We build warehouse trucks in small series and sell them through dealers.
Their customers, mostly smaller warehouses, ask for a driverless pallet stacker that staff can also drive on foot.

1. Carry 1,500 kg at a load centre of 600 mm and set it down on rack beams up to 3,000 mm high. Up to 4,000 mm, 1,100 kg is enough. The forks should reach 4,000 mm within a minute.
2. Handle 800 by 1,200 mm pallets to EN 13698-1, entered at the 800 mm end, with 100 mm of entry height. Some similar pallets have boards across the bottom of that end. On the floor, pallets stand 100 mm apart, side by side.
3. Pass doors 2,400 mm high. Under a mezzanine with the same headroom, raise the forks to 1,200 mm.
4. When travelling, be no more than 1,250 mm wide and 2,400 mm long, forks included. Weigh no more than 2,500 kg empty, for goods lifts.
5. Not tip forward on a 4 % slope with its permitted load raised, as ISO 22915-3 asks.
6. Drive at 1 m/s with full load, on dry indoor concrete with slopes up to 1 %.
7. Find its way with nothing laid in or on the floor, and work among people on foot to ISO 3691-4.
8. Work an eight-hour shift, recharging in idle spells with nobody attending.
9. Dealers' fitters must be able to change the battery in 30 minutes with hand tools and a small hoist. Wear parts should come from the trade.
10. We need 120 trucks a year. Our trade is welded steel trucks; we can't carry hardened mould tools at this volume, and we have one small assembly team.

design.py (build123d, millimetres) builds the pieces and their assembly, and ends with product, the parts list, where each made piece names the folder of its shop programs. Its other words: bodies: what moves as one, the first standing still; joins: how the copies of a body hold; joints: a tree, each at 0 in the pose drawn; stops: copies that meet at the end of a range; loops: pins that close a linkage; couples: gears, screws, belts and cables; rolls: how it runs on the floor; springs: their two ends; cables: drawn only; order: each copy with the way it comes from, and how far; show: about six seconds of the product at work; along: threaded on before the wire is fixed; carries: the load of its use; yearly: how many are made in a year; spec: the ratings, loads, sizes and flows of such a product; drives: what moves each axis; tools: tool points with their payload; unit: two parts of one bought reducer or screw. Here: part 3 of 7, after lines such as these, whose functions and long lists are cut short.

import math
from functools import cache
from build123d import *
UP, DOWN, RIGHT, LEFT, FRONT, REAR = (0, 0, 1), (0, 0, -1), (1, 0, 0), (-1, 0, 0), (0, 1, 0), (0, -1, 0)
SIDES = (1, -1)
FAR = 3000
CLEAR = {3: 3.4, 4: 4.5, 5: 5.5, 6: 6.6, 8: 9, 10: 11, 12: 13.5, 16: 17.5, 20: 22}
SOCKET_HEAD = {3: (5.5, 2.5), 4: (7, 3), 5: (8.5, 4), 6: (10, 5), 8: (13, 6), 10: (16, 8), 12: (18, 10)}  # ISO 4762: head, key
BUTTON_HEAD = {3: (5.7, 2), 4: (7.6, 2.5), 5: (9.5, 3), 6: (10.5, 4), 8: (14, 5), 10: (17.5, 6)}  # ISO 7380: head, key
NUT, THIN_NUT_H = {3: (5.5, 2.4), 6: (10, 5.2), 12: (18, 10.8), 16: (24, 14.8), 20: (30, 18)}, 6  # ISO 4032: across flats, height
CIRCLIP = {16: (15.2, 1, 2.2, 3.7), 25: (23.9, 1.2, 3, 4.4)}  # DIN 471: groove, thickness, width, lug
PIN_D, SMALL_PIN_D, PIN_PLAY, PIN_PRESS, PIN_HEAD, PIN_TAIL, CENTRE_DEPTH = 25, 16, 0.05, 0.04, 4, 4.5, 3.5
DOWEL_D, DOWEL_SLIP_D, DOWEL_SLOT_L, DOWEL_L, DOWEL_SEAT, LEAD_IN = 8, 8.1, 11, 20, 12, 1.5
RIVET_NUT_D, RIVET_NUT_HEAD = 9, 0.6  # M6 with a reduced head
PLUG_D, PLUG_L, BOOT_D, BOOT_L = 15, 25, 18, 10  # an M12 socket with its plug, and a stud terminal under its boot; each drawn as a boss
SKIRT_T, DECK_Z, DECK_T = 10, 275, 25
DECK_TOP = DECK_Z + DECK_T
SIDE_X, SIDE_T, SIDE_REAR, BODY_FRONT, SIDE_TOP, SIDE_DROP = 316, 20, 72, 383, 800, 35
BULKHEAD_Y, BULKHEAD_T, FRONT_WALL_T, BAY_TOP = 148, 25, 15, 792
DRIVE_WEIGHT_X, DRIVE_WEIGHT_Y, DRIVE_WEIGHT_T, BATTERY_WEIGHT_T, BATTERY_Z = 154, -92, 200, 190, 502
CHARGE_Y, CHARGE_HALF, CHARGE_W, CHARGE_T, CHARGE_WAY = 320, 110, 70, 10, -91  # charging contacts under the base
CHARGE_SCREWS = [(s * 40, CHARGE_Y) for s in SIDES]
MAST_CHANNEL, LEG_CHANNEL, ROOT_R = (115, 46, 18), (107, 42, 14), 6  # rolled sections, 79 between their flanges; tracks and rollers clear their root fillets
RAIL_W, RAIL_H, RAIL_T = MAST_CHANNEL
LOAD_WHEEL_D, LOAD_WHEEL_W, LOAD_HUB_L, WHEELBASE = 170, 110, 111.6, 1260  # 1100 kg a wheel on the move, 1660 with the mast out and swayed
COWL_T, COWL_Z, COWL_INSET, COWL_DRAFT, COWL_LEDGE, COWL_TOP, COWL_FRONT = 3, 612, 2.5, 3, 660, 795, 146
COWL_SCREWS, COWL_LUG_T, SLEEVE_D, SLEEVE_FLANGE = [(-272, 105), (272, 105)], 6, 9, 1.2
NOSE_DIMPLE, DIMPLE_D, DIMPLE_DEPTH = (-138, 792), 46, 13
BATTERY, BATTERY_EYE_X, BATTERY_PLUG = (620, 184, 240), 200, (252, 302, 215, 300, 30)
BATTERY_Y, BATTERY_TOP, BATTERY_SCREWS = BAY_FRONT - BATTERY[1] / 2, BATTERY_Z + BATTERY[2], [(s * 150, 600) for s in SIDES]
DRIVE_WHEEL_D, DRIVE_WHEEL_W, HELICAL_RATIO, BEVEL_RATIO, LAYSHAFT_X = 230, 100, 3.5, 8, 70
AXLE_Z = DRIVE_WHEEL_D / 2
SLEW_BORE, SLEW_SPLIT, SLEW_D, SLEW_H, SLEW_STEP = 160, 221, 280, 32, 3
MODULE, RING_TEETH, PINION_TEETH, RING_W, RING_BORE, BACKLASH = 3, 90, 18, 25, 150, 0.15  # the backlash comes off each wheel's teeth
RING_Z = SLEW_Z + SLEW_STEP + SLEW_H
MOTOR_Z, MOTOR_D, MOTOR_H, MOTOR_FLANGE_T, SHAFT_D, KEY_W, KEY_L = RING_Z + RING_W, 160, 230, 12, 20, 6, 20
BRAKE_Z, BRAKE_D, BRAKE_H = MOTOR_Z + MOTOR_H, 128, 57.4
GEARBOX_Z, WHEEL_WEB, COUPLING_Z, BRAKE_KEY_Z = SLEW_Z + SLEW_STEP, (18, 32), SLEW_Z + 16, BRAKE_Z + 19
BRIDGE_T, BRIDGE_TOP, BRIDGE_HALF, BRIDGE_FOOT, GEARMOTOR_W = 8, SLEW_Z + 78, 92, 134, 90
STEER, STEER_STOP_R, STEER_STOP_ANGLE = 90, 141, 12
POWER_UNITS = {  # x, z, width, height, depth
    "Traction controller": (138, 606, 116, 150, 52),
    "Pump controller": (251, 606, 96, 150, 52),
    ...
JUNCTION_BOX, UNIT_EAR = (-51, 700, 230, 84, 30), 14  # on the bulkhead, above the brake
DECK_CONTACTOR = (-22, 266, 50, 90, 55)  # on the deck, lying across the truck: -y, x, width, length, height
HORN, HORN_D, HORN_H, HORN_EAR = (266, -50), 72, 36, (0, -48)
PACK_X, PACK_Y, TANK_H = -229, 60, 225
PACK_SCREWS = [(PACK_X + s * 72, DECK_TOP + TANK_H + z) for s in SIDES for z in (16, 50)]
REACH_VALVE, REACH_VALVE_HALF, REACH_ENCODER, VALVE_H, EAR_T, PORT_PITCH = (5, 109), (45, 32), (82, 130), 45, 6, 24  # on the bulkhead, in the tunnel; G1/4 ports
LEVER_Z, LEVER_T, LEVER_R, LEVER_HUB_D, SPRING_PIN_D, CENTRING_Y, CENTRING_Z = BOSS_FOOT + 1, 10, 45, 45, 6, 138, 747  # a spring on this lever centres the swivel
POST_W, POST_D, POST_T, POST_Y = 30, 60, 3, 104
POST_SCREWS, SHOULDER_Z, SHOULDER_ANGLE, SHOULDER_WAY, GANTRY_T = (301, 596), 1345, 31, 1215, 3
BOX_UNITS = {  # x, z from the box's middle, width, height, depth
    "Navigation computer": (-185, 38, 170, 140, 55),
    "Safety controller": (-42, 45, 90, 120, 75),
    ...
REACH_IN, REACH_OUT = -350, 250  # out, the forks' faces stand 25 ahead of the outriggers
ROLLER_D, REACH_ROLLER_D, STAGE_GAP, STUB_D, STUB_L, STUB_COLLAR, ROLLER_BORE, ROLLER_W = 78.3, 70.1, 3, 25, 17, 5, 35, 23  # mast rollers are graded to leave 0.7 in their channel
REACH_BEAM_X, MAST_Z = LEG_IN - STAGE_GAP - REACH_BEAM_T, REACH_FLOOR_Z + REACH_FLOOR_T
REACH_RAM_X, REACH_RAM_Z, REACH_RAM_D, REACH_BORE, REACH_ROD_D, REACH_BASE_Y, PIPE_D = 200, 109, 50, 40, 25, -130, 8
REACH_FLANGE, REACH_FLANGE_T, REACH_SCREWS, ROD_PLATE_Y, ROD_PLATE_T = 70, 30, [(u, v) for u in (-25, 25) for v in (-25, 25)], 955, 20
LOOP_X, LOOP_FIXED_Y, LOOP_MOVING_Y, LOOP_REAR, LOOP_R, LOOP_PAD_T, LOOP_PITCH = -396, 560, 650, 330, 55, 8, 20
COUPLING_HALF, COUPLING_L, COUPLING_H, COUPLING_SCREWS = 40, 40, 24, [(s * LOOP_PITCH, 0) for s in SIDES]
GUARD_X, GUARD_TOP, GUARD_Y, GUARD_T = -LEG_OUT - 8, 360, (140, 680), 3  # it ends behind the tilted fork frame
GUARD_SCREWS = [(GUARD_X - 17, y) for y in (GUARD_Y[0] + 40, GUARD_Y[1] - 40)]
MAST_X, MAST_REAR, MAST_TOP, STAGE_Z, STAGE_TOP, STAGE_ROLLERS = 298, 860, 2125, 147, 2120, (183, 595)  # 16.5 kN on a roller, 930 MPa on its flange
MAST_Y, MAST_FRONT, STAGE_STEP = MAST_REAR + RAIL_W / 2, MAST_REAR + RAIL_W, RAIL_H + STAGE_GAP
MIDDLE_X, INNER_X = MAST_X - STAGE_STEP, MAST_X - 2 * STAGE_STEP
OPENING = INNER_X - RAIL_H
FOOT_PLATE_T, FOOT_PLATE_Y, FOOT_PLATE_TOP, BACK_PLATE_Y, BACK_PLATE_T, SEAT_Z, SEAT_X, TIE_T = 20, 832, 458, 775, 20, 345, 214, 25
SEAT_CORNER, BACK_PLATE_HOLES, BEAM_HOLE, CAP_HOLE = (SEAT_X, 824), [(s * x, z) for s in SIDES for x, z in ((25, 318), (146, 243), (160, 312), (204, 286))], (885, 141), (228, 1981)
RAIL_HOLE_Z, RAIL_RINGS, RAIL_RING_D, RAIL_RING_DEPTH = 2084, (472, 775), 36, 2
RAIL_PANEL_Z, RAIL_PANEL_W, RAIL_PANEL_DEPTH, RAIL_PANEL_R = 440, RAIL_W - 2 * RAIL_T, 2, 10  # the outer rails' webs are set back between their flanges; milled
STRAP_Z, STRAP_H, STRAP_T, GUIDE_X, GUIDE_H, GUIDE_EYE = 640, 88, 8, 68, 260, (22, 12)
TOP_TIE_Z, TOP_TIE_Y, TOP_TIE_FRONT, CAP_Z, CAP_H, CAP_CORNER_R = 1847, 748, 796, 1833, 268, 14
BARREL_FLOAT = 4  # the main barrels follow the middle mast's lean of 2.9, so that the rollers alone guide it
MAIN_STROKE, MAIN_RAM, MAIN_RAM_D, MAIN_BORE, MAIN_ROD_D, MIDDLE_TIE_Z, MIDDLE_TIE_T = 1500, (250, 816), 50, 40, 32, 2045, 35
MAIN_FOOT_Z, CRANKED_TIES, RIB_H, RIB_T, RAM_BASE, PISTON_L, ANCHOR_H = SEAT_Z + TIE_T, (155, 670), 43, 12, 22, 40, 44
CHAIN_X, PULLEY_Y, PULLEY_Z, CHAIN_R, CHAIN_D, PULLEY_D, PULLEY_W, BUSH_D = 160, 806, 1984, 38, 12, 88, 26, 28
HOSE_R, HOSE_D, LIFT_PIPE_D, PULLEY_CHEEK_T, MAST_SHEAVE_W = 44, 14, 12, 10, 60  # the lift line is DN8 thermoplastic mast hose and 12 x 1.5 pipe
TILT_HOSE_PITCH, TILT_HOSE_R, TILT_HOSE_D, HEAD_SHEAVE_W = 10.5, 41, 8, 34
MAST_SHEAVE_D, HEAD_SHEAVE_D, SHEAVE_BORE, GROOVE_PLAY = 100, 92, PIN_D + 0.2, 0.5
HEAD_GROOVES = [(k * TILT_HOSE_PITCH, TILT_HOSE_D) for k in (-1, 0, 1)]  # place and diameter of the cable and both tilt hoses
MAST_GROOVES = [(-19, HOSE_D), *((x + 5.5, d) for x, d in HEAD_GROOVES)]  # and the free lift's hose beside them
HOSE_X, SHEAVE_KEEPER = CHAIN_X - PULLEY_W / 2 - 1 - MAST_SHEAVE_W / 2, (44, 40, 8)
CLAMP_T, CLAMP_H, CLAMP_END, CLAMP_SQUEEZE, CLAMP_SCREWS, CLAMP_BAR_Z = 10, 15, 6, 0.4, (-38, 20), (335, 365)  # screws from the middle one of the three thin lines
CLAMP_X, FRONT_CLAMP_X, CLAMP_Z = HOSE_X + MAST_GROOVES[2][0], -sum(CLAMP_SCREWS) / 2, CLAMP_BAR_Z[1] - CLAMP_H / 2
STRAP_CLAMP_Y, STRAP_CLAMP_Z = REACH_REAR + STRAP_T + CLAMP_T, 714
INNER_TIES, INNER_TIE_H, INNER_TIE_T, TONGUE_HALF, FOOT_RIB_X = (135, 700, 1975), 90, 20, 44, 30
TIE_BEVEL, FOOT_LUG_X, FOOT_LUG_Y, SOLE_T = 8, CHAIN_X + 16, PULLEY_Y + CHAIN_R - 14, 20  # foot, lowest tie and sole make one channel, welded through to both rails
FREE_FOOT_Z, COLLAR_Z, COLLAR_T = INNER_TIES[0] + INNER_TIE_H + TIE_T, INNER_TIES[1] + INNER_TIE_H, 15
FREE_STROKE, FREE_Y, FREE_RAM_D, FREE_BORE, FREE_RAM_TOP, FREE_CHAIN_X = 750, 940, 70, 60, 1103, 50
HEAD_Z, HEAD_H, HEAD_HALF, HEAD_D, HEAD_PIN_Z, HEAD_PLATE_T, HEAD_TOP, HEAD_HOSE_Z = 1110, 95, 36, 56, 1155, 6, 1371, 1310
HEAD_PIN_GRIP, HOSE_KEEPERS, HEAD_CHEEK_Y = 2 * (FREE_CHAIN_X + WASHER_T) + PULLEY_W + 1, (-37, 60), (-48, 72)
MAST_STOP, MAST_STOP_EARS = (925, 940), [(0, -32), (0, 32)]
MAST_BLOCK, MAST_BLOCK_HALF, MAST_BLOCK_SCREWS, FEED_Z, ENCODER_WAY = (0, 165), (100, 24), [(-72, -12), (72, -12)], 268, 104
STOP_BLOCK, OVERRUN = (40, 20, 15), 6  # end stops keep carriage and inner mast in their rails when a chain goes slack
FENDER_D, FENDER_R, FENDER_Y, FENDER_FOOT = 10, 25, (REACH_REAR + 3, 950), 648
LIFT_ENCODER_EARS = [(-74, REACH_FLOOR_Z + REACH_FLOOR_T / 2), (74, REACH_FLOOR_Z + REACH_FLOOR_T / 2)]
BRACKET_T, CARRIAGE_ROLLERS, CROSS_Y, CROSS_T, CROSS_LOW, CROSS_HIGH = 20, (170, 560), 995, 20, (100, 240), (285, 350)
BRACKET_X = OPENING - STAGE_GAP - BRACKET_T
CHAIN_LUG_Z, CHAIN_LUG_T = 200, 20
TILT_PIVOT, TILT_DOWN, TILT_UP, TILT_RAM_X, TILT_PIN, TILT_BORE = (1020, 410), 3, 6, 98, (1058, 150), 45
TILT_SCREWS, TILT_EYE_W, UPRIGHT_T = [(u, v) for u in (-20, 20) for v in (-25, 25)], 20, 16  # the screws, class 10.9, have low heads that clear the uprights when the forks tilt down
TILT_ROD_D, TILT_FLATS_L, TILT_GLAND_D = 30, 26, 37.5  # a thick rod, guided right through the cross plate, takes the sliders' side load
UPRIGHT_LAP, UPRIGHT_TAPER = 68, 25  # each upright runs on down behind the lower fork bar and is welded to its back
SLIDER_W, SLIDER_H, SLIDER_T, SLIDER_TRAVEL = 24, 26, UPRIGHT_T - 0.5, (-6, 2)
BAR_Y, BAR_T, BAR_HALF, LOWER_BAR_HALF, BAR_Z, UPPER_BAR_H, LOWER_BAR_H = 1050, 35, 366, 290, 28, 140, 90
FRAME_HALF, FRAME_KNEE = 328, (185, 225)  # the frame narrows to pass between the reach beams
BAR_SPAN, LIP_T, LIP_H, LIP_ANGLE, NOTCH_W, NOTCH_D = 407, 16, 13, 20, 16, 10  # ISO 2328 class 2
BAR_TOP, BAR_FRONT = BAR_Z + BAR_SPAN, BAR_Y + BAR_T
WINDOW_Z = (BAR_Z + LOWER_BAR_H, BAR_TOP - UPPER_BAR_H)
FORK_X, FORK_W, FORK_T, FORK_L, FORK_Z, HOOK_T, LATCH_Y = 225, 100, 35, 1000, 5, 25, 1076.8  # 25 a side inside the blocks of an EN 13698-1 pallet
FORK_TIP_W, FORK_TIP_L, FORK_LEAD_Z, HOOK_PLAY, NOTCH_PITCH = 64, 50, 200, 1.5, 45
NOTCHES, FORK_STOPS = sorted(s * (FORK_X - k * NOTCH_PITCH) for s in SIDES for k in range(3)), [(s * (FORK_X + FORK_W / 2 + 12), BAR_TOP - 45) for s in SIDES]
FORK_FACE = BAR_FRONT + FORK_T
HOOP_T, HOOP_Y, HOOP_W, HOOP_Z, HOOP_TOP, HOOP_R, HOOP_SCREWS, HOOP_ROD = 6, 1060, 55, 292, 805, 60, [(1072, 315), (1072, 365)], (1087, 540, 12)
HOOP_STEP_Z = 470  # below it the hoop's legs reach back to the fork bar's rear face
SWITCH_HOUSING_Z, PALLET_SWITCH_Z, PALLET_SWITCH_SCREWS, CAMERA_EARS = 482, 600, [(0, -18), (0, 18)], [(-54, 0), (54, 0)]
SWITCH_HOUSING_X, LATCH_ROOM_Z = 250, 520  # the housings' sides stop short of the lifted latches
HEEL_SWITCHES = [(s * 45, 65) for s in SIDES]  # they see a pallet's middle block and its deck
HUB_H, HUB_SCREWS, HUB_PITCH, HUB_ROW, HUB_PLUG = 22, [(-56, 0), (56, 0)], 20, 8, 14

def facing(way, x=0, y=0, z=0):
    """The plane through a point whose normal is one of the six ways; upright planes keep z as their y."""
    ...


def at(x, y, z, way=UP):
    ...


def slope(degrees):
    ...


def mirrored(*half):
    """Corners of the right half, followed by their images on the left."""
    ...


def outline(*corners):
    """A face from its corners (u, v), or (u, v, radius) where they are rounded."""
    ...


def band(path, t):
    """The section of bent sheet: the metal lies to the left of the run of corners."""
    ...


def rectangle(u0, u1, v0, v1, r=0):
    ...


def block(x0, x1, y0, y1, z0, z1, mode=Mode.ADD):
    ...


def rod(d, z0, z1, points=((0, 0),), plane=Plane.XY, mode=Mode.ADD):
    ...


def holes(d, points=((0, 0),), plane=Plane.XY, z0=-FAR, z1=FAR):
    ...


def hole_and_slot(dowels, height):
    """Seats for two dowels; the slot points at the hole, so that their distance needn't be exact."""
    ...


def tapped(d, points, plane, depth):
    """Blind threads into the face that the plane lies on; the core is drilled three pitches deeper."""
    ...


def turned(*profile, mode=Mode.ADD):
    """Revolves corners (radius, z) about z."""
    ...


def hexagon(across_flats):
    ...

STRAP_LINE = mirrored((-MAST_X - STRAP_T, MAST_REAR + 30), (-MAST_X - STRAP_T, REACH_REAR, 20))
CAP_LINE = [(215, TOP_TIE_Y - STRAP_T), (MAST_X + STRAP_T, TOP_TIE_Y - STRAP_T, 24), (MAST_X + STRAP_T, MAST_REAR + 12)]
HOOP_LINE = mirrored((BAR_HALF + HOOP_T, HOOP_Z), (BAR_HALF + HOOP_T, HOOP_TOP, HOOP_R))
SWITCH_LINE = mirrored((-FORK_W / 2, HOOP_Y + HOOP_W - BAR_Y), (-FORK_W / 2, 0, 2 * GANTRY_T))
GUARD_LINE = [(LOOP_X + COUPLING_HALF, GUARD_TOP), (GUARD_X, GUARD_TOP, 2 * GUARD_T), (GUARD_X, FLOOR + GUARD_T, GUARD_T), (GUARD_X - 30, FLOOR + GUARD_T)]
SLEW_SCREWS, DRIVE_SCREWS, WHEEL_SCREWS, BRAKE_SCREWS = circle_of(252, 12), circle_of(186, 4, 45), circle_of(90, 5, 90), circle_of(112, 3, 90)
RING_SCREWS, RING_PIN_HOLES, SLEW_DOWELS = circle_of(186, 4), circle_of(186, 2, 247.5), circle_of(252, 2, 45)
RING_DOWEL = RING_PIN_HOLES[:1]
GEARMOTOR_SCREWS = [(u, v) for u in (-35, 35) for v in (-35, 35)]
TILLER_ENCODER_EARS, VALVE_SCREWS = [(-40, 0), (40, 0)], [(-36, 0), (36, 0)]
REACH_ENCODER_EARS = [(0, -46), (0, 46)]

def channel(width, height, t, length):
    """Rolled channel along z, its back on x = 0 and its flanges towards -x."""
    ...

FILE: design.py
@cache
def make_loop_arm():  # carries the moving end of the hose loop
    inner, outer, rear, flank = LOOP_X + COUPLING_HALF + 2, LOOP_X - COUPLING_HALF, LOOP_MOVING_Y - COUPLING_L / 2, -MAST_X - FOOT_PLATE_T
    with BuildPart() as arm:
        extrude(outline((-MAST_X, BACK_PLATE_Y), (-MAST_X, BACK_PLATE_Y + BACK_PLATE_T), (flank, BACK_PLATE_Y + BACK_PLATE_T + 10), (flank, MAST_REAR + 10), (flank - 20, MAST_REAR + 10, 10),
                        (outer, BACK_PLATE_Y + BACK_PLATE_T, 20), (outer, rear, 6), (inner, rear, 6), (inner, BACK_PLATE_Y, 10)), LOOP_PAD_T)
        holes(6, [(LOOP_X + u, LOOP_MOVING_Y + v) for u, v in COUPLING_SCREWS])
    return arm.part


@cache
def make_loop_guard():
    with BuildPart() as guard:
        extrude(Plane.XZ.offset(-GUARD_Y[0]) * band(GUARD_LINE, GUARD_T), GUARD_Y[0] - GUARD_Y[1])
        holes(CLEAR[6], GUARD_SCREWS)
    return guard.part


@cache
def make_cylinder_seat():
    with BuildPart() as seat:
        extrude(outline((SEAT_X, BACK_PLATE_Y), (MAST_X, BACK_PLATE_Y), (MAST_X, MAST_REAR), (MIDDLE_X + 3, MAST_REAR), (MIDDLE_X + 3, MAST_REAR - 16), (SEAT_X + 20, MAST_REAR - 16), SEAT_CORNER), TIE_T)
        holes(CLEAR[20], [MAIN_RAM])
    return seat.part


def outer_rail(stop):
    with BuildPart() as rail:
        channel(*MAST_CHANNEL, MAST_TOP - MAST_Z)
        extrude(Plane.YZ * rectangle(-RAIL_PANEL_W / 2, RAIL_PANEL_W / 2, RAIL_PANEL_Z - MAST_Z, FAR, RAIL_PANEL_R), -RAIL_PANEL_DEPTH, mode=Mode.SUBTRACT)
        holes(RAIL_RING_D, [(0, z - MAST_Z) for z in RAIL_RINGS], Plane.YZ, z0=-RAIL_PANEL_DEPTH - RAIL_RING_DEPTH)
        holes(12, [(0, RAIL_HOLE_Z - MAST_Z)], Plane.YZ)
        if stop:
            holes(5, [(MAST_STOP[0] - MAST_Y + u, MAST_STOP[1] - MAST_Z + v) for u, v in MAST_STOP_EARS], Plane.YZ)
    return rail.part


@cache
def make_right_outer_rail():
    return outer_rail(True)


@cache
def make_left_outer_rail():
    return outer_rail(False)


@cache
def make_mast_strap():
    with BuildPart() as strap:
        extrude(band(STRAP_LINE, STRAP_T), STRAP_H)
        holes(6, [(CLAMP_X + u, STRAP_CLAMP_Z - STRAP_Z) for u in CLAMP_SCREWS], Plane.XZ)
    return strap.part


FENDER_RUN, FENDER_DROP = FENDER_Y[1] - FENDER_Y[0], STRAP_Z + STRAP_H + FENDER_D / 2 - FENDER_FOOT


@cache
def make_mast_fender():  # the stop station's lead runs behind it
    with BuildPart() as fender:
        with BuildLine():
            FilletPolyline((0, 0, 0), (0, FENDER_RUN, 0), (0, FENDER_RUN, -FENDER_DROP), radius=FENDER_R)
        with BuildSketch(Plane.XZ):
            Circle(FENDER_D / 2)
        sweep()
    return fender.part


@cache
def make_hose_guide():
    with BuildPart() as guide:
        extrude(outline(*mirrored((10, 0), (10, 55), (23, 110), (23, GUIDE_H - 6), (34, GUIDE_H - 6), (34, GUIDE_H))), 4)
        extrude(outline((0, 0), (2 * GUIDE_EYE[0] - 8, 0), (2 * GUIDE_EYE[0] - 8, 20, 8), (0, 36)), 4)  # a stay with an eye for a tie
        holes(16, [GUIDE_EYE])
        extrude(outline(*mirrored((3, 62), (17, 112), (17, GUIDE_H - 6))), 4, mode=Mode.SUBTRACT)
    return guide.part


@cache
def make_top_tie():
    saddle = SEAT_CORNER[1] + 4
    with BuildPart() as tie:
        extrude(outline(*mirrored((MAST_X, TOP_TIE_Y, 17), (MAST_X, MAST_REAR), (MIDDLE_X + 20, MAST_REAR), (MIDDLE_X + 20, saddle), (SEAT_X + 4, saddle), SEAT_CORNER, (SEAT_X, TOP_TIE_FRONT))), TIE_T)
        holes(MAIN_RAM_D + 2 * BARREL_FLOAT, [(s * MAIN_RAM[0], MAIN_RAM[1]) for s in SIDES])
        holes(CLEAR[12], [(s * CHAIN_X, PULLEY_Y - CHAIN_R) for s in SIDES])
        extrude(rectangle(HOSE_X - 30, HOSE_X + 24, PULLEY_Y - HOSE_R - 6.5, STRAP_CLAMP_Y + 1, 9), TIE_T, mode=Mode.SUBTRACT)  # the hoses pass here
    return tie.part


@cache
def make_top_tie_rib():
    with BuildPart() as rib:
        extrude(rectangle(-SEAT_X, SEAT_X, 0, RIB_H), RIB_T)
    return rib.part


def mast_cap(side):
    with BuildPart() as cap:
        extrude(band(CAP_LINE, STRAP_T), CAP_H)
        fillet(cap.edges().group_by(Axis.Z)[-1].sort_by(Axis.X)[0], CAP_CORNER_R)
        holes(24, [(826, 2050 - CAP_Z)], Plane.YZ)
        holes(8, [(CAP_HOLE[0], CAP_HOLE[1] - CAP_Z)], Plane.XZ)
        if side < 0:
            mirror(about=Plane.YZ, mode=Mode.REPLACE)
    return cap.part


@cache
def make_right_mast_cap():
    return mast_cap(1)


@cache
def make_left_mast_cap():
    return mast_cap(-1)


def stub_profile():
    spigot, journal, end = STUB_D / 2 - 0.05, ROLLER_BORE / 2 + 0.015, STUB_COLLAR + ROLLER_W - 1
    return [(0, -STUB_L), (spigot - 1, -STUB_L), (spigot, 1 - STUB_L), (spigot, 0), (22, 0), (22, STUB_COLLAR), (journal, STUB_COLLAR), (journal, end - 1), (journal - 1, end), (0, end)]


@cache
def make_roller_stub():
    with BuildPart() as stub:
        turned(*stub_profile())
    return stub.part


# ---------------------------------------------------------------- middle and inner mast


@cache
def make_stage_rail():
    with BuildPart() as rail:
        channel(*MAST_CHANNEL, STAGE_TOP - STAGE_Z)
        holes(STUB_D, [(0, z - STAGE_Z) for z in STAGE_ROLLERS], Plane.YZ)
    return rail.part

@cache
def make_cranked_tie():  # cranked to pass the inner mast's chain lugs and the cylinder seats, and nowhere under 26 wide
    rear, flange, crank = TOP_TIE_FRONT + 4, MIDDLE_X - RAIL_H, SEAT_X - 3
    with BuildPart() as tie:
        extrude(outline(*mirrored((crank, rear, 10), (crank, SEAT_CORNER[1] + 2, 15), (crank + 21, MAST_REAR - 13, 15), (MIDDLE_X, MAST_REAR - 13), (MIDDLE_X, MAST_REAR), (flange, MAST_REAR), (flange - 4, MAST_REAR - 4, 8),
                                  (CHAIN_X + 20, MAST_REAR - 4, 4), (CHAIN_X + 20, rear + 26, 10))), TIE_T)
    return tie.part


@cache
def make_stop_block():
    length, depth, t = STOP_BLOCK
    with BuildPart() as stop:
        extrude(rectangle(-length / 2, length / 2, 0, depth), t)
    return stop.part


@cache
def make_stage_lug():  # reaches from an inner rail across the middle one, under its stop block
    root, tip, front = OPENING + 6, INNER_X + 30, MAST_FRONT + 14
    with BuildPart() as lug:
        extrude(outline((root, MAST_FRONT), (INNER_X - 3, MAST_FRONT), (INNER_X, MAST_FRONT + STAGE_GAP), (tip, MAST_FRONT + STAGE_GAP), (tip, front), (root, front)), TIE_T)
    return lug.part


@cache
def make_middle_top_tie():
    flange = MIDDLE_X - RAIL_H
    with BuildPart() as tie:
        extrude(outline(*mirrored((280, 780, 15), (280, MAST_REAR - 6), (MIDDLE_X + 2, MAST_REAR - 6), (MIDDLE_X, MAST_REAR), (flange, MAST_REAR), (flange - 2, MAST_REAR - 5))), MIDDLE_TIE_T)
        holes(CLEAR[16], [(s * MAIN_RAM[0], MAIN_RAM[1]) for s in SIDES])
    return tie.part


@cache
def make_pulley_cheek():
    with BuildPart() as cheek:
        extrude(outline((-26, MIDDLE_TIE_Z - PULLEY_Z), (-26, -26, 25), (26, -26, 25), (36, MIDDLE_TIE_Z - PULLEY_Z)), PULLEY_CHEEK_T)
        holes(PIN_D)
    return cheek.part


def pulley_profile():
    """The tread takes a BL444 leaf chain: five pitches across, 21 between the flanges."""
    bore, tread, rim, half, flank = BUSH_D / 2, CHAIN_R - CHAIN_D / 2, PULLEY_D / 2, PULLEY_W / 2, 10.5
    return [(bore + 0.5, -half), (rim, -half), (rim, -flank), (tread, -flank), (tread, flank), (rim, flank), (rim, half), (bore + 0.5, half), (bore, half - 0.5), (bore, 0.5 - half)]


@cache
def make_chain_pulley():
    with BuildPart() as pulley:
        turned(*pulley_profile())
    return pulley.part


def hose_pulley(rim_d, width, grooves, r):
    with BuildPart() as pulley:
        rod(rim_d, -width / 2, width / 2)
        holes(SHEAVE_BORE)
        for z, d in grooves:
            groove, tread = d / 2 + GROOVE_PLAY, r - d / 2
            turned((rim_d, z - groove), (rim_d, z + groove), (tread, z + groove, groove), (tread, z - groove, groove), mode=Mode.SUBTRACT)
    return pulley.part


@cache
def make_mast_sheave():
    return hose_pulley(MAST_SHEAVE_D, MAST_SHEAVE_W, MAST_GROOVES, HOSE_R)


@cache
def make_head_sheave():
    return hose_pulley(HEAD_SHEAVE_D, HEAD_SHEAVE_W, HEAD_GROOVES, TILT_HOSE_R)


@cache
def make_inner_tie():
    with BuildPart() as tie:
        extrude(rectangle(-OPENING, OPENING, 0, INNER_TIE_H), INNER_TIE_T)
        chamfer(tie.edges().filter_by(Axis.Y), TIE_BEVEL)  # the butt welds fill these bevels
    return tie.part


@cache
def make_inner_sole():  # with the foot it turns the free lift's 1.4 kN m a side into a push and a pull on the rail
    with BuildPart() as sole:
        extrude(outline(*mirrored((FOOT_LUG_X, FOOT_LUG_Y, 8), (FOOT_LUG_X, MAST_REAR))), SOLE_T)
    return sole.part


@cache
def make_clamp_bar():
    with BuildPart() as bar:
        extrude(rectangle(-OPENING, OPENING, *CLAMP_BAR_Z), INNER_TIE_T)
        for d, x in ((6, CLAMP_X), (CLEAR[6], FRONT_CLAMP_X)):
            holes(d, [(x + u, CLAMP_Z) for u in CLAMP_SCREWS])
    return bar.part


@cache
def make_hose_clamp():  # one of two like halves, which meet on y = 0 and squeeze each line
    with BuildPart() as half:
        extrude(rectangle(CLAMP_SCREWS[0] - CLAMP_END, CLAMP_SCREWS[1] + CLAMP_END, 0, CLAMP_T), CLAMP_H / 2, both=True)
        for x, d in MAST_GROOVES:
            holes(d - CLAMP_SQUEEZE, [(HOSE_X + x - CLAMP_X, 0)])
        holes(CLEAR[6], [(u, 0) for u in CLAMP_SCREWS], Plane.XZ)
    return half.part


@cache
def make_sheave_keeper():  # it leaves 3 over the sheave's rim, so that no line can climb out
    width, length, t = SHEAVE_KEEPER
    with BuildPart() as keeper:
        extrude(rectangle(-width / 2, width / 2, -length / 2, length / 2, 3), t)
    return keeper.part


@cache
def make_inner_foot():
    front = MAST_REAR + INNER_TIE_T
    with BuildPart() as foot:
        extrude(outline(*mirrored((FOOT_LUG_X, FOOT_LUG_Y, 8), (FOOT_LUG_X, MAST_REAR), (OPENING, MAST_REAR), (OPENING, front), (TONGUE_HALF, front), (TONGUE_HALF, FREE_Y + 10), (24, FREE_Y + FREE_RAM_D / 2))), TIE_T)
        holes(CLEAR[20], [(0, FREE_Y)])
        holes(CLEAR[12], [(s * CHAIN_X, PULLEY_Y + CHAIN_R) for s in SIDES])
    return foot.part


@cache
def make_foot_rib():
    length = FREE_Y + 10 - MAST_REAR - INNER_TIE_T
    with BuildPart() as rib:
        extrude(outline((0, 0), (25, 0), (length, INNER_TIE_H - 25), (length, INNER_TIE_H), (0, INNER_TIE_H)), RIB_T)
    return rib.part


@cache
def make_cylinder_collar():
    with BuildPart() as collar:
        extrude(outline(*mirrored((65, MAST_REAR), (65, FREE_Y - 15), (48, FREE_Y + 17))), COLLAR_T)
        holes(FREE_RAM_D + 1, [(0, FREE_Y)])
        holes(CLEAR[12], [(s * FREE_CHAIN_X, FREE_Y - CHAIN_R) for s in SIDES])
        extrude(rectangle(-19, 19, FREE_Y - TILT_HOSE_R - 19, FREE_Y - TILT_HOSE_R - 3, 8), COLLAR_T, mode=Mode.SUBTRACT)  # hoses and cable pass here
    return collar.part


@cache
def make_head_block():
    with BuildPart() as head:
        block(-HEAD_HALF, HEAD_HALF, -HEAD_D / 2, HEAD_D / 2, 0, HEAD_H)
        holes(PIN_D, [(0, HEAD_PIN_Z - HEAD_Z)], Plane.YZ)
        holes(25, z1=20)  # the rod's spigot
        holes(8, [(0, 11), (0, HEAD_PIN_Z - HEAD_Z)], Plane.XZ, z0=0)  # set screws for spigot and pin
    return head.part


@cache
def make_chain_guard():
    with BuildPart() as guard:
        extrude(rectangle(-72, 72, -HEAD_D / 2 - 3, HEAD_D / 2 + 3, 5), HEAD_PLATE_T)
    return guard.part


@cache
def make_head_cheek():
    foot, top = HEAD_Z + HEAD_H + HEAD_PLATE_T - HEAD_HOSE_Z, HEAD_TOP - HEAD_HOSE_Z
    with BuildPart() as cheek:
        extrude(rectangle(*HEAD_CHEEK_Y, foot, top, 3), HEAD_PLATE_T)
        holes(PIN_D, [(0, 0), (44, -12)])
        holes(6, [(u, top - 9) for u in HOSE_KEEPERS])
    return cheek.part


# ---------------------------------------------------------------- fork carriage, tilt frame and backrest


@cache
def make_carriage_bracket():
    rear, front, (y, z) = MAST_REAR + INNER_TIE_T + 5, CROSS_Y + CROSS_T, TILT_PIVOT
    with BuildPart() as bracket:
        extrude(outline((rear, 90, 15), (front, 90), (front, z - 45), (y + 25, z - 20), (y + 25, z + 30, 22), (MAST_Y + 30, CARRIAGE_ROLLERS[1] + 35), (rear, CARRIAGE_ROLLERS[1] + 35, 15)), BRACKET_T)
        holes(STUB_D, [(MAST_Y, v) for v in CARRIAGE_ROLLERS])
        holes(BUSH_D, [TILT_PIVOT])
    return bracket.part


@cache
def make_lower_cross_plate():
    with BuildPart() as plate:
        extrude(rectangle(-BRACKET_X, BRACKET_X, *CROSS_LOW), CROSS_T)
        holes(38, [(s * TILT_RAM_X, TILT_PIN[1]) for s in SIDES])
        holes(CLEAR[8], [(s * TILT_RAM_X + u, TILT_PIN[1] + v) for s in SIDES for u, v in TILT_SCREWS])
    return plate.part


@cache
def make_upper_cross_plate():
    with BuildPart() as plate:
        extrude(rectangle(-BRACKET_X, BRACKET_X, 0, CROSS_HIGH[1] - CROSS_HIGH[0]), CROSS_T)
    return plate.part


@cache
def make_chain_lug():
    front = CROSS_Y - FREE_Y - CHAIN_R
    with BuildPart() as lug:
        extrude(outline((-13, -16, 4), (20, -16, 8), (20, front), (-13, front)), CHAIN_LUG_T)
        holes(CLEAR[12])
    return lug.part


def lip(half, up):
    """Cuts the rebate behind a fork bar's lip, whose edge lies on z = 0."""
    crest = BAR_T - LIP_T
    extrude(Plane.YZ * outline((0, 0), (crest, 0), (crest - LIP_H * slope(LIP_ANGLE), -up * LIP_H), (0, -up * LIP_H)), half, both=True, mode=Mode.SUBTRACT)


@cache
def make_upper_fork_bar():
    with BuildPart() as bar:
        block(-BAR_HALF, BAR_HALF, 0, BAR_T, -UPPER_BAR_H, 0)
        lip(BAR_HALF, 1)
        for x in NOTCHES:
            block(x - NOTCH_W / 2, x + NOTCH_W / 2, 0, BAR_T, -NOTCH_D, 0, Mode.SUBTRACT)
        for s in SIDES:
            tapped(10, [(s * (y - BAR_Y), z - BAR_TOP) for y, z in HOOP_SCREWS], facing((s, 0, 0), s * BAR_HALF), 22)
        tapped(5, [(u, v - BAR_T / 2) for u, v in CAMERA_EARS], facing(DOWN, z=-UPPER_BAR_H), 10)
        tapped(10, [(x, z - BAR_TOP) for x, z in FORK_STOPS], facing(FRONT, y=BAR_T), 18)
    return bar.part


@cache
def make_lower_fork_bar():
    with BuildPart() as bar:
        block(-LOWER_BAR_HALF, LOWER_BAR_HALF, 0, BAR_T, 0, LOWER_BAR_H)
        lip(LOWER_BAR_HALF, -1)
        tapped(3, [(x + u, z + v - BAR_Z) for x, z in HEEL_SWITCHES for u, v in PALLET_SWITCH_SCREWS], facing(FRONT, y=BAR_T), 9)
        tapped(5, [(u, v + BAR_T / 2) for u, v in HUB_SCREWS], facing(UP, z=LOWER_BAR_H), 10)
    return bar.part


@cache
def make_frame_end():
    with BuildPart() as end:
        extrude(band([(LOWER_BAR_HALF, WINDOW_Z[0]), (LOWER_BAR_HALF, FRAME_KNEE[0], 15), (FRAME_HALF, FRAME_KNEE[1], 40), (FRAME_HALF, WINDOW_Z[1])], 25), BAR_T)
    return end.part


@cache
def make_tilt_upright():
    (y, z), half, (down, up) = TILT_PIN, SLIDER_W / 2 + 0.2, SLIDER_TRAVEL
    rear, foot = y - 19, WINDOW_Z[0] - UPRIGHT_LAP
    with BuildPart() as upright:
        extrude(outline((BAR_Y, foot), (BAR_Y, WINDOW_Z[0]), (BAR_FRONT, WINDOW_Z[0]), (BAR_FRONT, WINDOW_Z[1]), (BAR_Y, WINDOW_Z[1]), (rear, z + 24), (rear, foot + UPRIGHT_TAPER)), UPRIGHT_T)
        extrude(rectangle(y - half - 1, y + half, z + down - SLIDER_H / 2 - 2, z + up + SLIDER_H / 2 + 2, 2), UPRIGHT_T, mode=Mode.SUBTRACT)  # the slider bears on this slot's front flank, with play behind it
    return upright.part


@cache
def make_tilt_slider():  # spreads its half of a tilt rod's push over the flank of the slot
    with BuildPart() as slider:
        block(-SLIDER_W / 2, SLIDER_W / 2, -SLIDER_H / 2, SLIDER_H / 2, 0, SLIDER_T)
        holes(SMALL_PIN_D)
    return slider.part


@cache
def make_pivot_lug():
    front, top = BAR_Y - TILT_PIVOT[0], BAR_TOP - LIP_H - TILT_PIVOT[1]
    with BuildPart() as lug:
        extrude(outline((front, -75), (front, top), (front - 10, 27, 12), (-27, 27, 24), (-27, -22, 24)), UPRIGHT_T)
        holes(PIN_D)
    return lug.part


@cache
def make_backrest_hoop():
    with BuildPart() as hoop:
        extrude(Plane.XZ.offset(-BAR_Y) * band(HOOP_LINE, HOOP_T), BAR_Y - HOOP_Y - HOOP_W)
        extrude(Plane.YZ * outline((BAR_Y, HOOP_STEP_Z), (HOOP_Y, HOOP_STEP_Z + HOOP_Y - BAR_Y), (HOOP_Y, FAR), (BAR_Y, FAR)), FAR, both=True, mode=Mode.SUBTRACT)
        holes(CLEAR[10], HOOP_SCREWS, Plane.YZ)
    return hoop.part


@cache
def make_backrest_rod():
    with BuildPart() as bar:
        rod(HOOP_ROD[2], -BAR_HALF, BAR_HALF)
    return bar.part


@cache
def make_switch_housing():
    with BuildPart() as housing:
        extrude(band(SWITCH_LINE, GANTRY_T), HOOP_TOP - HOOP_T - SWITCH_HOUSING_Z)
        for s in SIDES:
            with Locations((s * FORK_W / 2, 0)):
                Box(6 * GANTRY_T, FAR, 2 * (LATCH_ROOM_Z - SWITCH_HOUSING_Z), mode=Mode.SUBTRACT)
        holes(HOOP_ROD[2] + 0.3, [(HOOP_ROD[0] - BAR_Y, HOOP_ROD[1] - SWITCH_HOUSING_Z)], Plane.YZ)
        holes(3, [(u, PALLET_SWITCH_Z - SWITCH_HOUSING_Z + v) for u, v in PALLET_SWITCH_SCREWS], Plane.XZ)
        holes(8, [(0, 30)], Plane.XZ)
    return housing.part


# ---------------------------------------------------------------- standard parts


def shank(d, length):
    turned((0, 0), (d / 2, 0), (d / 2, 0.5 - length), (d / 2 - 0.5, -length), (0, -length))


def socket(across_flats, top, depth):
    extrude(Plane.XY.offset(top) * hexagon(across_flats), -depth, mode=Mode.SUBTRACT)


@cache
def make_screw(d, length):
    head, key = SOCKET_HEAD[d]
    with BuildPart() as screw:
        shank(d, length)
        turned((0, 0), (head / 2, 0), (head / 2, 0.9 * d), (head / 2 - 0.1 * d, d), (0, d))
        socket(key, d, 0.55 * d)
    return screw.part


@cache
def make_button_screw(d, length):
    (head, key), height = BUTTON_HEAD[d], 0.55 * d
    with BuildPart() as screw:
        shank(d, length)
        turned((0, 0), (head / 2, 0), (head / 2, 0.15 * height), (0.4 * head, height, 0.3 * d), (0, height))
        socket(key, height, 0.6 * height)
    return screw.part


@cache
def make_nose_plug():
    """A dished plug, snapped into the nose's flank with its rim on z = 0."""
    r = DIMPLE_D / 2
    with BuildPart() as plug:
        turned((0, -DIMPLE_DEPTH), (r - 3, -DIMPLE_DEPTH), (r - 1.5, 0.8), (r + 1.5, 0.8), (r + 1.5, 0), (r - 0.1, 0), (r - 0.1, -4.3), (r + 0.4, -4.3), (r - 1.5, -DIMPLE_DEPTH - 1.5), (0, -DIMPLE_DEPTH - 1.5))
    return plug.part


@cache
def make_sleeve():
    """It carries a screw's load through a plastic wall; its flange lies on z = 0."""
    with BuildPart() as sleeve:
        turned((3.2, -COWL_T), (SLEEVE_D / 2, -COWL_T), (SLEEVE_D / 2, 0), (8, 0), (8, SLEEVE_FLANGE), (3.2, SLEEVE_FLANGE))
    return sleeve.part


@cache
def make_grommet(hole, wall):
    """A rubber lining for a cable's hole through a wall that lies below z = 0."""
    r = hole / 2
    with BuildPart() as grommet:
        turned((r - 1, 1.5), (r + 2, 1.5, 1), (r + 2, 0), (r, 0), (r, -wall), (r + 2, -wall), (r + 2, -wall - 1.5, 1), (r - 1, -wall - 1.5))
    return grommet.part


@cache
def make_rivet_nut():
    """As set in a post's wall, which lies below z = 0."""
    r = RIVET_NUT_D / 2
    with BuildPart() as nut:
        turned((3.6, RIVET_NUT_HEAD), (4.95, RIVET_NUT_HEAD), (4.95, 0), (r, 0), (r, -POST_T), (6, -POST_T), (6, -POST_T - 1.6, 0.7), (r, -POST_T - 1.6), (r, -11.2), (3, -11.2), (3, -4.7), (3.6, -4.7))
    return nut.part


@cache
def make_tapping_screw():
    with BuildPart() as screw:
        turned((0, -19), (0.55, -19), (2.75, -14.6), (2.75, 0), (5.2, 0), (5.2, 4.5, 2), (0, 4.5))
        for u, v in ((2, 0.5), (0.5, 2)):
            block(-u, u, -v, v, 2, 5, Mode.SUBTRACT)
    return screw.part


@cache
def make_set_screw(d, length):
    with BuildPart() as screw:
        shank(d, length)
        socket(d / 2, 0, d / 2)
    return screw.part


@cache
def make_nut(d, height=None):
    with BuildPart() as nut:
        extrude(hexagon(NUT[d][0]), height or NUT[d][1])
        holes(d)
    return nut.part


@cache
def make_dowel(d, length):
    r, lead = d / 2, d / 10
    with BuildPart() as dowel:
        turned((0, 0), (r - lead, 0), (r, lead), (r, length - lead), (r - lead, length), (0, length))
    return dowel.part


@cache
def make_slotted_pin(d, length):  # ISO 8752, as it sits in its drilled hole
    r = d / 2
    with BuildPart() as pin:
        turned((r - 1.5, 0), (r - 0.75, 0), (r, 1.8), (r, length - 1.8), (r - 0.75, length), (r - 1.5, length))
        block(0, r, -0.5, 0.5, 0, length, Mode.SUBTRACT)
    return pin.part


@cache
def make_spring_pin(length):
    """A grooved pin whose neck, on z = 0, takes a spring's hook."""
    r = SPRING_PIN_D / 2
    with BuildPart() as pin:
        turned((0, 9), (r, 9), (r, 1.2), (r - 1, 1.2), (r - 1, -1.2), (r, -1.2), (r, 9.6 - length), (r - 0.6, 9 - length), (0, 9 - length))
    return pin.part


@cache
def make_ring(bore, d, height):
    """Bushes, bearing rings, washers and standoffs."""
    with BuildPart() as ring:
        rod(d, 0, height)
        holes(bore)
    return ring.part


@cache
def make_circlip(d):
    groove, t, width, lug = CIRCLIP[d]
    r = groove / 2
    with BuildPart() as clip:
        rod(groove + 1.6 * width, 0, t, [(0, 0.2 * width)])
        block(-6, 6, 1 - r - lug, -0.6 * r, 0, t)
        holes(groove)
        block(-2, 2, -d, 0, 0, t, Mode.SUBTRACT)
        holes(1.7, [(s * 4, 3 - r - lug) for s in SIDES])
    return clip.part


def key_outline():
    """The plan of a DIN 6885 A key that lies along z on a shaft's +x side."""
    return Plane.YZ.offset(SHAFT_D / 2 - 3.5) * rectangle(-KEY_W / 2, KEY_W / 2, -KEY_L / 2, KEY_L / 2, KEY_W / 2)


@cache
def make_key():
    with BuildPart() as key:
        extrude(key_outline(), KEY_W)
    return key.part


def key_seat(z):
    extrude(Pos(0, 0, z) * key_outline(), KEY_W, mode=Mode.SUBTRACT)


def keyed_bore(z0, z1):
    holes(SHAFT_D, z0=z0, z1=z1)
    block(0, SHAFT_D / 2 + 2.8, -KEY_W / 2, KEY_W / 2, z0, z1, Mode.SUBTRACT)


# ---------------------------------------------------------------- bought drive unit


def raceway(r):
    return [(r, 10), (r + 5, 16), (r, 22)]


@cache
def make_slewing_outer_ring():
    r = SLEW_SPLIT / 2 + 0.04
    with BuildPart() as ring:
        turned((SLEW_D / 2, SLEW_H), (SLEW_D / 2, 0), (r, 0), *raceway(r), (r, SLEW_H))
        holes(CLEAR[10], SLEW_SCREWS)
        holes(17, SLEW_SCREWS, z0=SLEW_H - 10)
        hole_and_slot(SLEW_DOWELS, SLEW_H)
    return ring.part


@cache
def make_slewing_inner_ring():
    r, top = SLEW_SPLIT / 2 - 0.04, SLEW_STEP + SLEW_H
    with BuildPart() as ring:
        turned((SLEW_BORE / 2, top), (SLEW_BORE / 2, SLEW_STEP + LEAD_IN), (SLEW_BORE / 2 + LEAD_IN, SLEW_STEP), (r, SLEW_STEP), *raceway(r), (r, top))
        holes(CLEAR[10], DRIVE_SCREWS + RING_SCREWS)
        holes(DOWEL_SLIP_D, RING_DOWEL)
    return ring.part


AXLE, HUB_BACK = Plane.YZ.shift_origin((0, 0, AXLE_Z)), DRIVE_WHEEL_W / 2 + 1


@cache
def make_gearbox_case():
    lay = [(LAYSHAFT_X, 0)]
    with BuildPart() as case:
        rod(210, DECK_Z, GEARBOX_Z)
        rod(SLEW_BORE - 0.1, GEARBOX_Z, RING_Z - 1)  # stops short, so that the ring gear clamps the bearing
        rod(RING_BORE - 0.1, RING_Z - 1, RING_Z + 10)
        rod(118, 238, DECK_Z - 3, lay)
        rod(70, 238, DECK_Z)
        extrude(Plane.YZ.offset(DRIVE_WHEEL_W / 2 + 3) * outline((-70, AXLE_Z - 70, 69), (70, AXLE_Z - 70, 69), (70, AXLE_Z + 30), (42, 240), (-42, 240), (-70, AXLE_Z + 30)), 62)
        block(-12, 12, -STEER_STOP_R - 7, 0, 255, DECK_Z - 3)  # meets the heads of the stop screws
        block(-104, 100, -30, 30, 255, DECK_Z)
        holes(34.1, z0=244)
        holes(46.1, z0=279.95, z1=290.05)  # the input's bearing
        holes(111, lay, z0=245, z1=268)
        holes(25.1, lay, z0=150, z1=245)
        holes(40.1, plane=AXLE, z0=0, z1=109)
        holes(126, plane=AXLE, z0=82, z1=96)
        holes(10, DRIVE_SCREWS + RING_SCREWS, z0=DECK_Z)
    return case.part


@cache
def make_gearbox_input():
    with BuildPart() as shaft:
        rod(31, 246, 270)
        rod(34, 270, COUPLING_Z + 16)
        rod(46, 280, 290)
        keyed_bore(COUPLING_Z - 16, COUPLING_Z + 16)
    return shaft.part


@cache
def make_gearbox_layshaft():
    with BuildPart() as shaft:
        rod(108, 246, 267)
        rod(25, 152, 246)
    return shaft.part


@cache
def make_gearbox_output():
    with BuildPart() as hub:
        rod(44.9, WHEEL_WEB[0], WHEEL_WEB[1])
        rod(112, WHEEL_WEB[1], HUB_BACK)
        rod(40, HUB_BACK, 108)
        rod(124, 83, 95)
        holes(12, WHEEL_SCREWS, z1=HUB_BACK)
    return hub.part


def tyre(d, width, rim):
    half = width / 2
    turned((rim / 2, -half), (d / 2, -half, 6), (d / 2, half, 6), (rim / 2, half))


@cache
def make_drive_tyre():
    with BuildPart() as tread:
        tyre(DRIVE_WHEEL_D, DRIVE_WHEEL_W, 180)
    return tread.part


@cache
def make_drive_hub():
    with BuildPart() as hub:
        add(Pos(0, 0, -DRIVE_WHEEL_W / 2) * make_ring(150, 180, DRIVE_WHEEL_W))
        rod(160, *WHEEL_WEB)
        holes(45)
        holes(CLEAR[12], WHEEL_SCREWS)
    return hub.part


@cache
def make_load_tyre():
    with BuildPart() as tread:
        tyre(LOAD_WHEEL_D, LOAD_WHEEL_W, 128)
    return tread.part


@cache
def make_load_hub():
    half = LOAD_WHEEL_W / 2
    with BuildPart() as hub:
        turned((20.03, -half), (38, -half), (38, -10, 6), (54, -10, 6), (54, -half), (64, -half), (64, half), (54, half), (54, 10, 6), (38, 10, 6), (38, half), (20.03, half))
    return hub.part


@cache
def make_motor_stator():
    r, top = MOTOR_D / 2, MOTOR_H
    with BuildPart() as stator:
        turned((10.05, -10), (RING_BORE / 2 - 0.05, -10), (RING_BORE / 2 - 0.05, 0), (105, 0), (105, MOTOR_FLANGE_T), (r, MOTOR_FLANGE_T), (r, top, 8), (10.05, top), (10.05, top - 40), (45.5, top - 40), (45.5, 50), (10.05, 50))
        for z in range(50, top - 40, 20):
            turned((r - 4, z), (r, z), (r, z + 8), (r - 4, z + 8), mode=Mode.SUBTRACT)
        block(-36, 36, r - 16, r + 18, top - 38, top - 4)  # terminal box
        holes(CLEAR[10], DRIVE_SCREWS, z1=MOTOR_FLANGE_T)
        holes(DOWEL_D + 0.2, RING_DOWEL, z1=MOTOR_FLANGE_T)
        holes(6, BRAKE_SCREWS, z0=top - 16)
    return stator.part


@cache
def make_motor_rotor():
    with BuildPart() as rotor:
        rod(SHAFT_D, COUPLING_Z - 15 - MOTOR_Z, MOTOR_H + 34)
        chamfer(rotor.edges().filter_by(GeomType.CIRCLE), LEAD_IN)
        rod(90, 50.1, MOTOR_H - 40.1)
        for z in (COUPLING_Z, BRAKE_KEY_Z):
            key_seat(z - MOTOR_Z)
    return rotor.part


@cache
def make_brake_body():
    with BuildPart() as body:
        rod(BRAKE_D, 0, 9)
        rod(10, 9, 18, BRAKE_SCREWS)
        rod(BRAKE_D, 18, BRAKE_H)
        holes(35)
        holes(6.4, BRAKE_SCREWS)
    return body.part


@cache
def make_brake_rotor():
    with BuildPart() as rotor:
        rod(100, 9.15, 17.85)  # released, with its air gap
        rod(34, 17, 29)
        keyed_bore(0, 30)
    return rotor.part


@cache
def make_gearmotor_case():
    half = GEARMOTOR_W / 2
    with BuildPart() as case:
        extrude(rectangle(-half, half, -half, half, 6), 10)
        rod(49.9, -5, 0)
        rod(80, 10, 95)
        extrude(Plane.XY.offset(95) * rectangle(-30, 30, -30, 30, 8), 115)
        rod(54, 210, 235)
        holes(25.1, z1=30)
        holes(CLEAR[8], GEARMOTOR_SCREWS, z1=10)
    return case.part


@cache
def make_gearmotor_output():
    with BuildPart() as shaft:
        rod(SHAFT_D, 0.5, RING_W + 2)
        rod(25, RING_W + 2, BRIDGE_TOP - RING_Z + 30.9)
        key_seat(RING_W / 2 + 1)
        holes(6, z1=18)
    return shaft.part


@cache
def make_tooth_sensor():
    with BuildPart() as sensor:
        rod(8, MOTOR_Z + 1.5 - BRIDGE_TOP, 30)
        extrude(hexagon(13), 4)
    return sensor.part


# ---------------------------------------------------------------- bought hydraulics and mast parts


def barrel(d, bore, rod_d, length, stroke, piston=PISTON_L):
    """A cylinder's tube from z = 0, with its base and its gland."""
    room = RAM_BASE + stroke + piston
    turned((0, 0), (d / 2, 0), (d / 2, length - 1), (d / 2 - 1, length), (rod_d / 2 + 0.04, length), (rod_d / 2 + 0.04, room), (bore / 2, room), (bore / 2, RAM_BASE), (0, RAM_BASE))


def piston_rod(bore, rod_d, shoulder, end_d, end):
    """A rod whose piston starts on z = 0."""
    turned((0, 0), (bore / 2 - 0.04, 0), (bore / 2 - 0.04, PISTON_L), (rod_d / 2, PISTON_L), (rod_d / 2, shoulder), (end_d / 2, shoulder), (end_d / 2, shoulder + end - 1), (end_d / 2 - 1, shoulder + end), (0, shoulder + end))


ANCHOR_L = 68
REACH_PISTON_Y = REACH_BASE_Y + RAM_BASE - REACH_IN
REACH_SHOULDER = ROD_PLATE_Y - REACH_PISTON_Y
MAIN_SHOULDER, FREE_SHOULDER, STUD_L = MIDDLE_TIE_Z - MAIN_FOOT_Z - RAM_BASE, HEAD_Z - FREE_FOOT_Z - RAM_BASE, 48


@cache
def make_reach_barrel():  # both ports lie in the flange, and a transfer pipe leads from it to each end
    seat, half, length = BODY_FRONT - REACH_BASE_Y, REACH_FLANGE / 2, ROD_PLATE_Y + REACH_IN - REACH_BASE_Y - 10
    with BuildPart() as tube:
        extrude(Plane.XY.offset(seat) * rectangle(-half, half, -half, half, 4), REACH_FLANGE_T)
        holes(REACH_BORE + 4)
        barrel(REACH_RAM_D, REACH_BORE, REACH_ROD_D, length, REACH_OUT - REACH_IN)
        rod(PIPE_D, 6, length - 40, [(0, 0.5 - (REACH_RAM_D + PIPE_D) / 2)])
        holes(CLEAR[10], REACH_SCREWS, z0=seat, z1=seat + REACH_FLANGE_T)
    return tube.part


@cache
def make_reach_rod():
    with BuildPart() as ram:
        piston_rod(REACH_BORE, REACH_ROD_D, REACH_SHOULDER, 16, ROD_PLATE_T + 20)
    return ram.part


@cache
def make_main_barrel():
    with BuildPart() as tube:
        barrel(MAIN_RAM_D, MAIN_BORE, MAIN_ROD_D, 1650, MAIN_STROKE)
        rod(20, -STUD_L, 0)  # the oil enters through this stud
    return tube.part


@cache
def make_main_rod():
    with BuildPart() as ram:
        piston_rod(MAIN_BORE, MAIN_ROD_D, MAIN_SHOULDER, 16, MIDDLE_TIE_T + 20)
    return ram.part


@cache
def make_free_barrel():
    with BuildPart() as tube:
        barrel(FREE_RAM_D, FREE_BORE, 40, FREE_RAM_TOP - FREE_FOOT_Z, FREE_STROKE)
        rod(20, -STUD_L, 0)
    return tube.part


@cache
def make_free_rod():
    with BuildPart() as ram:
        piston_rod(FREE_BORE, 40, FREE_SHOULDER, 24.95, 19)
    return ram.part


@cache
def make_tilt_barrel():
    with BuildPart() as body:
        extrude(rectangle(-30, 30, -35, 35, 4), -110)
        turned((0, 0), (TILT_GLAND_D / 2, 0), (TILT_GLAND_D / 2, CROSS_T - 1), (TILT_GLAND_D / 2 - 1, CROSS_T), (0, CROSS_T))
        holes(TILT_BORE, z0=-100, z1=-36)
        holes(TILT_ROD_D + 0.08, z0=-36)
        holes(8, TILT_SCREWS, z0=-20)
    return body.part


@cache
def make_tilt_rod():
    eye = TILT_PIN[0] - CROSS_Y
    with BuildPart() as ram:
        rod(TILT_BORE - 0.08, -85, -65)
        rod(TILT_ROD_D, -65, eye + TILT_ROD_D / 2)
        for s in SIDES:  # flats let the eye in between the uprights
            extrude(Plane.XZ * rectangle(s * TILT_EYE_W / 2, s * TILT_ROD_D, eye - TILT_FLATS_L, eye + TILT_ROD_D, 4), TILT_ROD_D, both=True, mode=Mode.SUBTRACT)
        holes(SMALL_PIN_D, [(0, eye)], Plane.YZ)
    return ram.part


@cache
def make_roller_tyre(d):
    r, end = d / 2, STUB_COLLAR + ROLLER_W + 2.7
    with BuildPart() as roller:
        turned((24.03, STUB_COLLAR + 1), (r, STUB_COLLAR + 1, 1), (r, end, ROOT_R), (24.03, end))
    return roller.part


@cache
def make_chain_anchor():
    with BuildPart() as anchor:
        rod(12, -ANCHOR_L, 10)
        extrude(Plane.YZ * rectangle(-7, 7, 10, ANCHOR_H, 3), 9, both=True)
    return anchor.part


FORK_EYE = at(0, FORK_FACE + FORK_L, FORK_Z + 22, FRONT)

@cache
def make_fork():
    tip, blade, hook, flare = FORK_FACE + FORK_L, FORK_Z + FORK_T, BAR_Y + 2, (LIP_H - 1) * slope(LIP_ANGLE)
    top, under, upper, lower = BAR_TOP + HOOK_T, BAR_Z - HOOK_PLAY, BAR_FRONT - LIP_T - 0.2, BAR_FRONT - LIP_T - 0.5
    with BuildPart() as fork:
        extrude(Plane.YZ * outline((FORK_FACE, top, 15), (hook, top, 6), (hook, BAR_TOP - LIP_H + 1), (upper - flare, BAR_TOP - LIP_H + 1), (upper, BAR_TOP), (BAR_FRONT, BAR_TOP), (BAR_FRONT, under), (lower, under),
                                   (lower - flare, under + LIP_H - 1), (hook, under + LIP_H - 1), (hook, FORK_Z, 6), (tip - 400, FORK_Z), (tip, FORK_Z + 10, 4), (tip, blade, 4), (FORK_FACE, blade, 25)), FORK_W / 2, both=True)
        extrude(outline(*mirrored((FORK_W / 2, BAR_Y), (FORK_W / 2, tip - FORK_TIP_L, 60), (FORK_TIP_W / 2, tip, 15))), top, mode=Mode.INTERSECT)
        holes(20, [(0, LATCH_Y)], z0=BAR_TOP - LIP_H)  # M20 x 1.5 for the latch
        holes(12, plane=Plane(FORK_EYE), z0=-42)  # the tip sensor's lead runs inside the blade to a socket in the shank
    return fork.part


@cache
def make_fork_sensor():
    with BuildPart() as sensor:
        rod(12, -42, -2)
    return sensor.part


@cache
def make_fork_latch():
    with BuildPart() as latch:
        turned((0, -HOOK_T - 8), (6.8, -HOOK_T - 8), (7.8, -HOOK_T - 7), (7.8, -18), (10, -18), (10, 0), (13, 0), (13, 6), (6, 6), (6, 12), (13, 14), (13, 22, 3), (0, 22))
    return latch.part


@cache
def make_power_pack():  # tank, valve manifold and motor
    back = BULKHEAD_Y - PACK_Y
    with BuildPart() as pack:
        extrude(rectangle(-83, 83, -165, 80, 25), TANK_H)
        rod(36, TANK_H, TANK_H + 18, [(50, -135)])  # filler and breather
        block(-60, 60, -62, back, TANK_H, TANK_H + 78)
        block(-83, 83, back - 10, back, TANK_H + 4, TANK_H + 62)
        rod(26, 62, 88, [(u, TANK_H + 40) for u in (-45, -15, 15, 45)], Plane.XZ)  # valve coils
        turned((0, TANK_H + 78), (57, TANK_H + 78), (57, TANK_H + 255, 12), (0, TANK_H + 255))
        holes(CLEAR[8], [(x - PACK_X, z - DECK_TOP) for x, z in PACK_SCREWS], Plane.XZ, z1=10 - back)
    return pack.part


def valve_block(screws, u, v):
    block(-u, u, -v, v, 0, VALVE_H)
    holes(CLEAR[6], screws)


@cache
def make_reach_valve():
    with BuildPart() as valve:
        valve_block(VALVE_SCREWS, *REACH_VALVE_HALF)
    return valve.part


@cache
def make_mast_block():  # the mast's cables plug into a plate on this block, which is drawn as one with it
    with BuildPart() as valve:
        valve_block(MAST_BLOCK_SCREWS, *MAST_BLOCK_HALF)
    return valve.part


@cache
def make_loop_coupling():
    with BuildPart() as coupling:
        block(-COUPLING_HALF, COUPLING_HALF, -COUPLING_L / 2, COUPLING_L / 2, 0, COUPLING_H)
        holes(CLEAR[6], COUPLING_SCREWS)
    return coupling.part


@cache
def make_reach_encoder():
    with BuildPart() as encoder:
        block(-12, 12, -54, 54, 0, EAR_T)
        extrude(Plane.YZ * rectangle(-35, 35, 0, 66, 12), 24, both=True)
        holes(CLEAR[6], REACH_ENCODER_EARS)
    return encoder.part


@cache
def make_lift_encoder():
    with BuildPart() as encoder:
        block(-83, 83, -12, 12, 0, EAR_T)
        extrude(rectangle(-64, 64, -20, 28, 12), 48)
        holes(CLEAR[6], [(x, 0) for x, _ in LIFT_ENCODER_EARS])
    return encoder.part


# ---------------------------------------------------------------- bought electrics


@cache
def make_battery():  # its closed case has no bare terminal
    width, depth, height = BATTERY
    with BuildPart() as battery:
        extrude(rectangle(-width / 2, width / 2, -depth / 2, depth / 2, 12), height)
        chamfer(battery.edges().group_by(Axis.Z)[0], 8)
        for s in SIDES:  # lifting eyes
            extrude(Plane.YZ.offset(s * BATTERY_EYE_X) * rectangle(-26, 26, height - 20, height + 46, 20), 4, both=True)
        holes(30, [(0, height + 20)], Plane.YZ)
        rod(PLUG_D, height, height + BOOT_L, [(-285, -40)])  # CAN
        holes(10, [(x, z - BATTERY_Z) for x, z in BATTERY_SCREWS], facing(FRONT, y=depth / 2), z0=-18)
    return battery.part


@cache
def make_battery_plug():
    with BuildPart() as plug:
        extrude(rectangle(*BATTERY_PLUG[:4], 4), BATTERY_PLUG[4])
    return plug.part


@cache
def make_horn():
    with BuildPart() as horn:
        turned((0, 0), (HORN_D / 2, 0), (HORN_D / 2, HORN_H, 8), (0, HORN_H))
        extrude(rectangle(-10, 10, HORN_EAR[1] - 9, 0, 4), GANTRY_T)
        holes(CLEAR[6], [HORN_EAR])
    return horn.part


@cache
def make_charge_plate():
    with BuildPart() as plate:
        extrude(rectangle(-CHARGE_HALF, CHARGE_HALF, -CHARGE_W / 2, CHARGE_W / 2, 6), CHARGE_T)
        holes(CLEAR[6], [(x, 0) for x, _ in CHARGE_SCREWS])
    return plate.part


@cache
def make_charge_contact():
    with BuildPart() as contact:
        extrude(Plane.YZ * outline(*mirrored((30, 0), (18, 10, 6))), 24, both=True)
    return contact.part


UNITS = {**POWER_UNITS, "Safety contactor": DECK_CONTACTOR, "Junction box": JUNCTION_BOX, **BOX_UNITS}
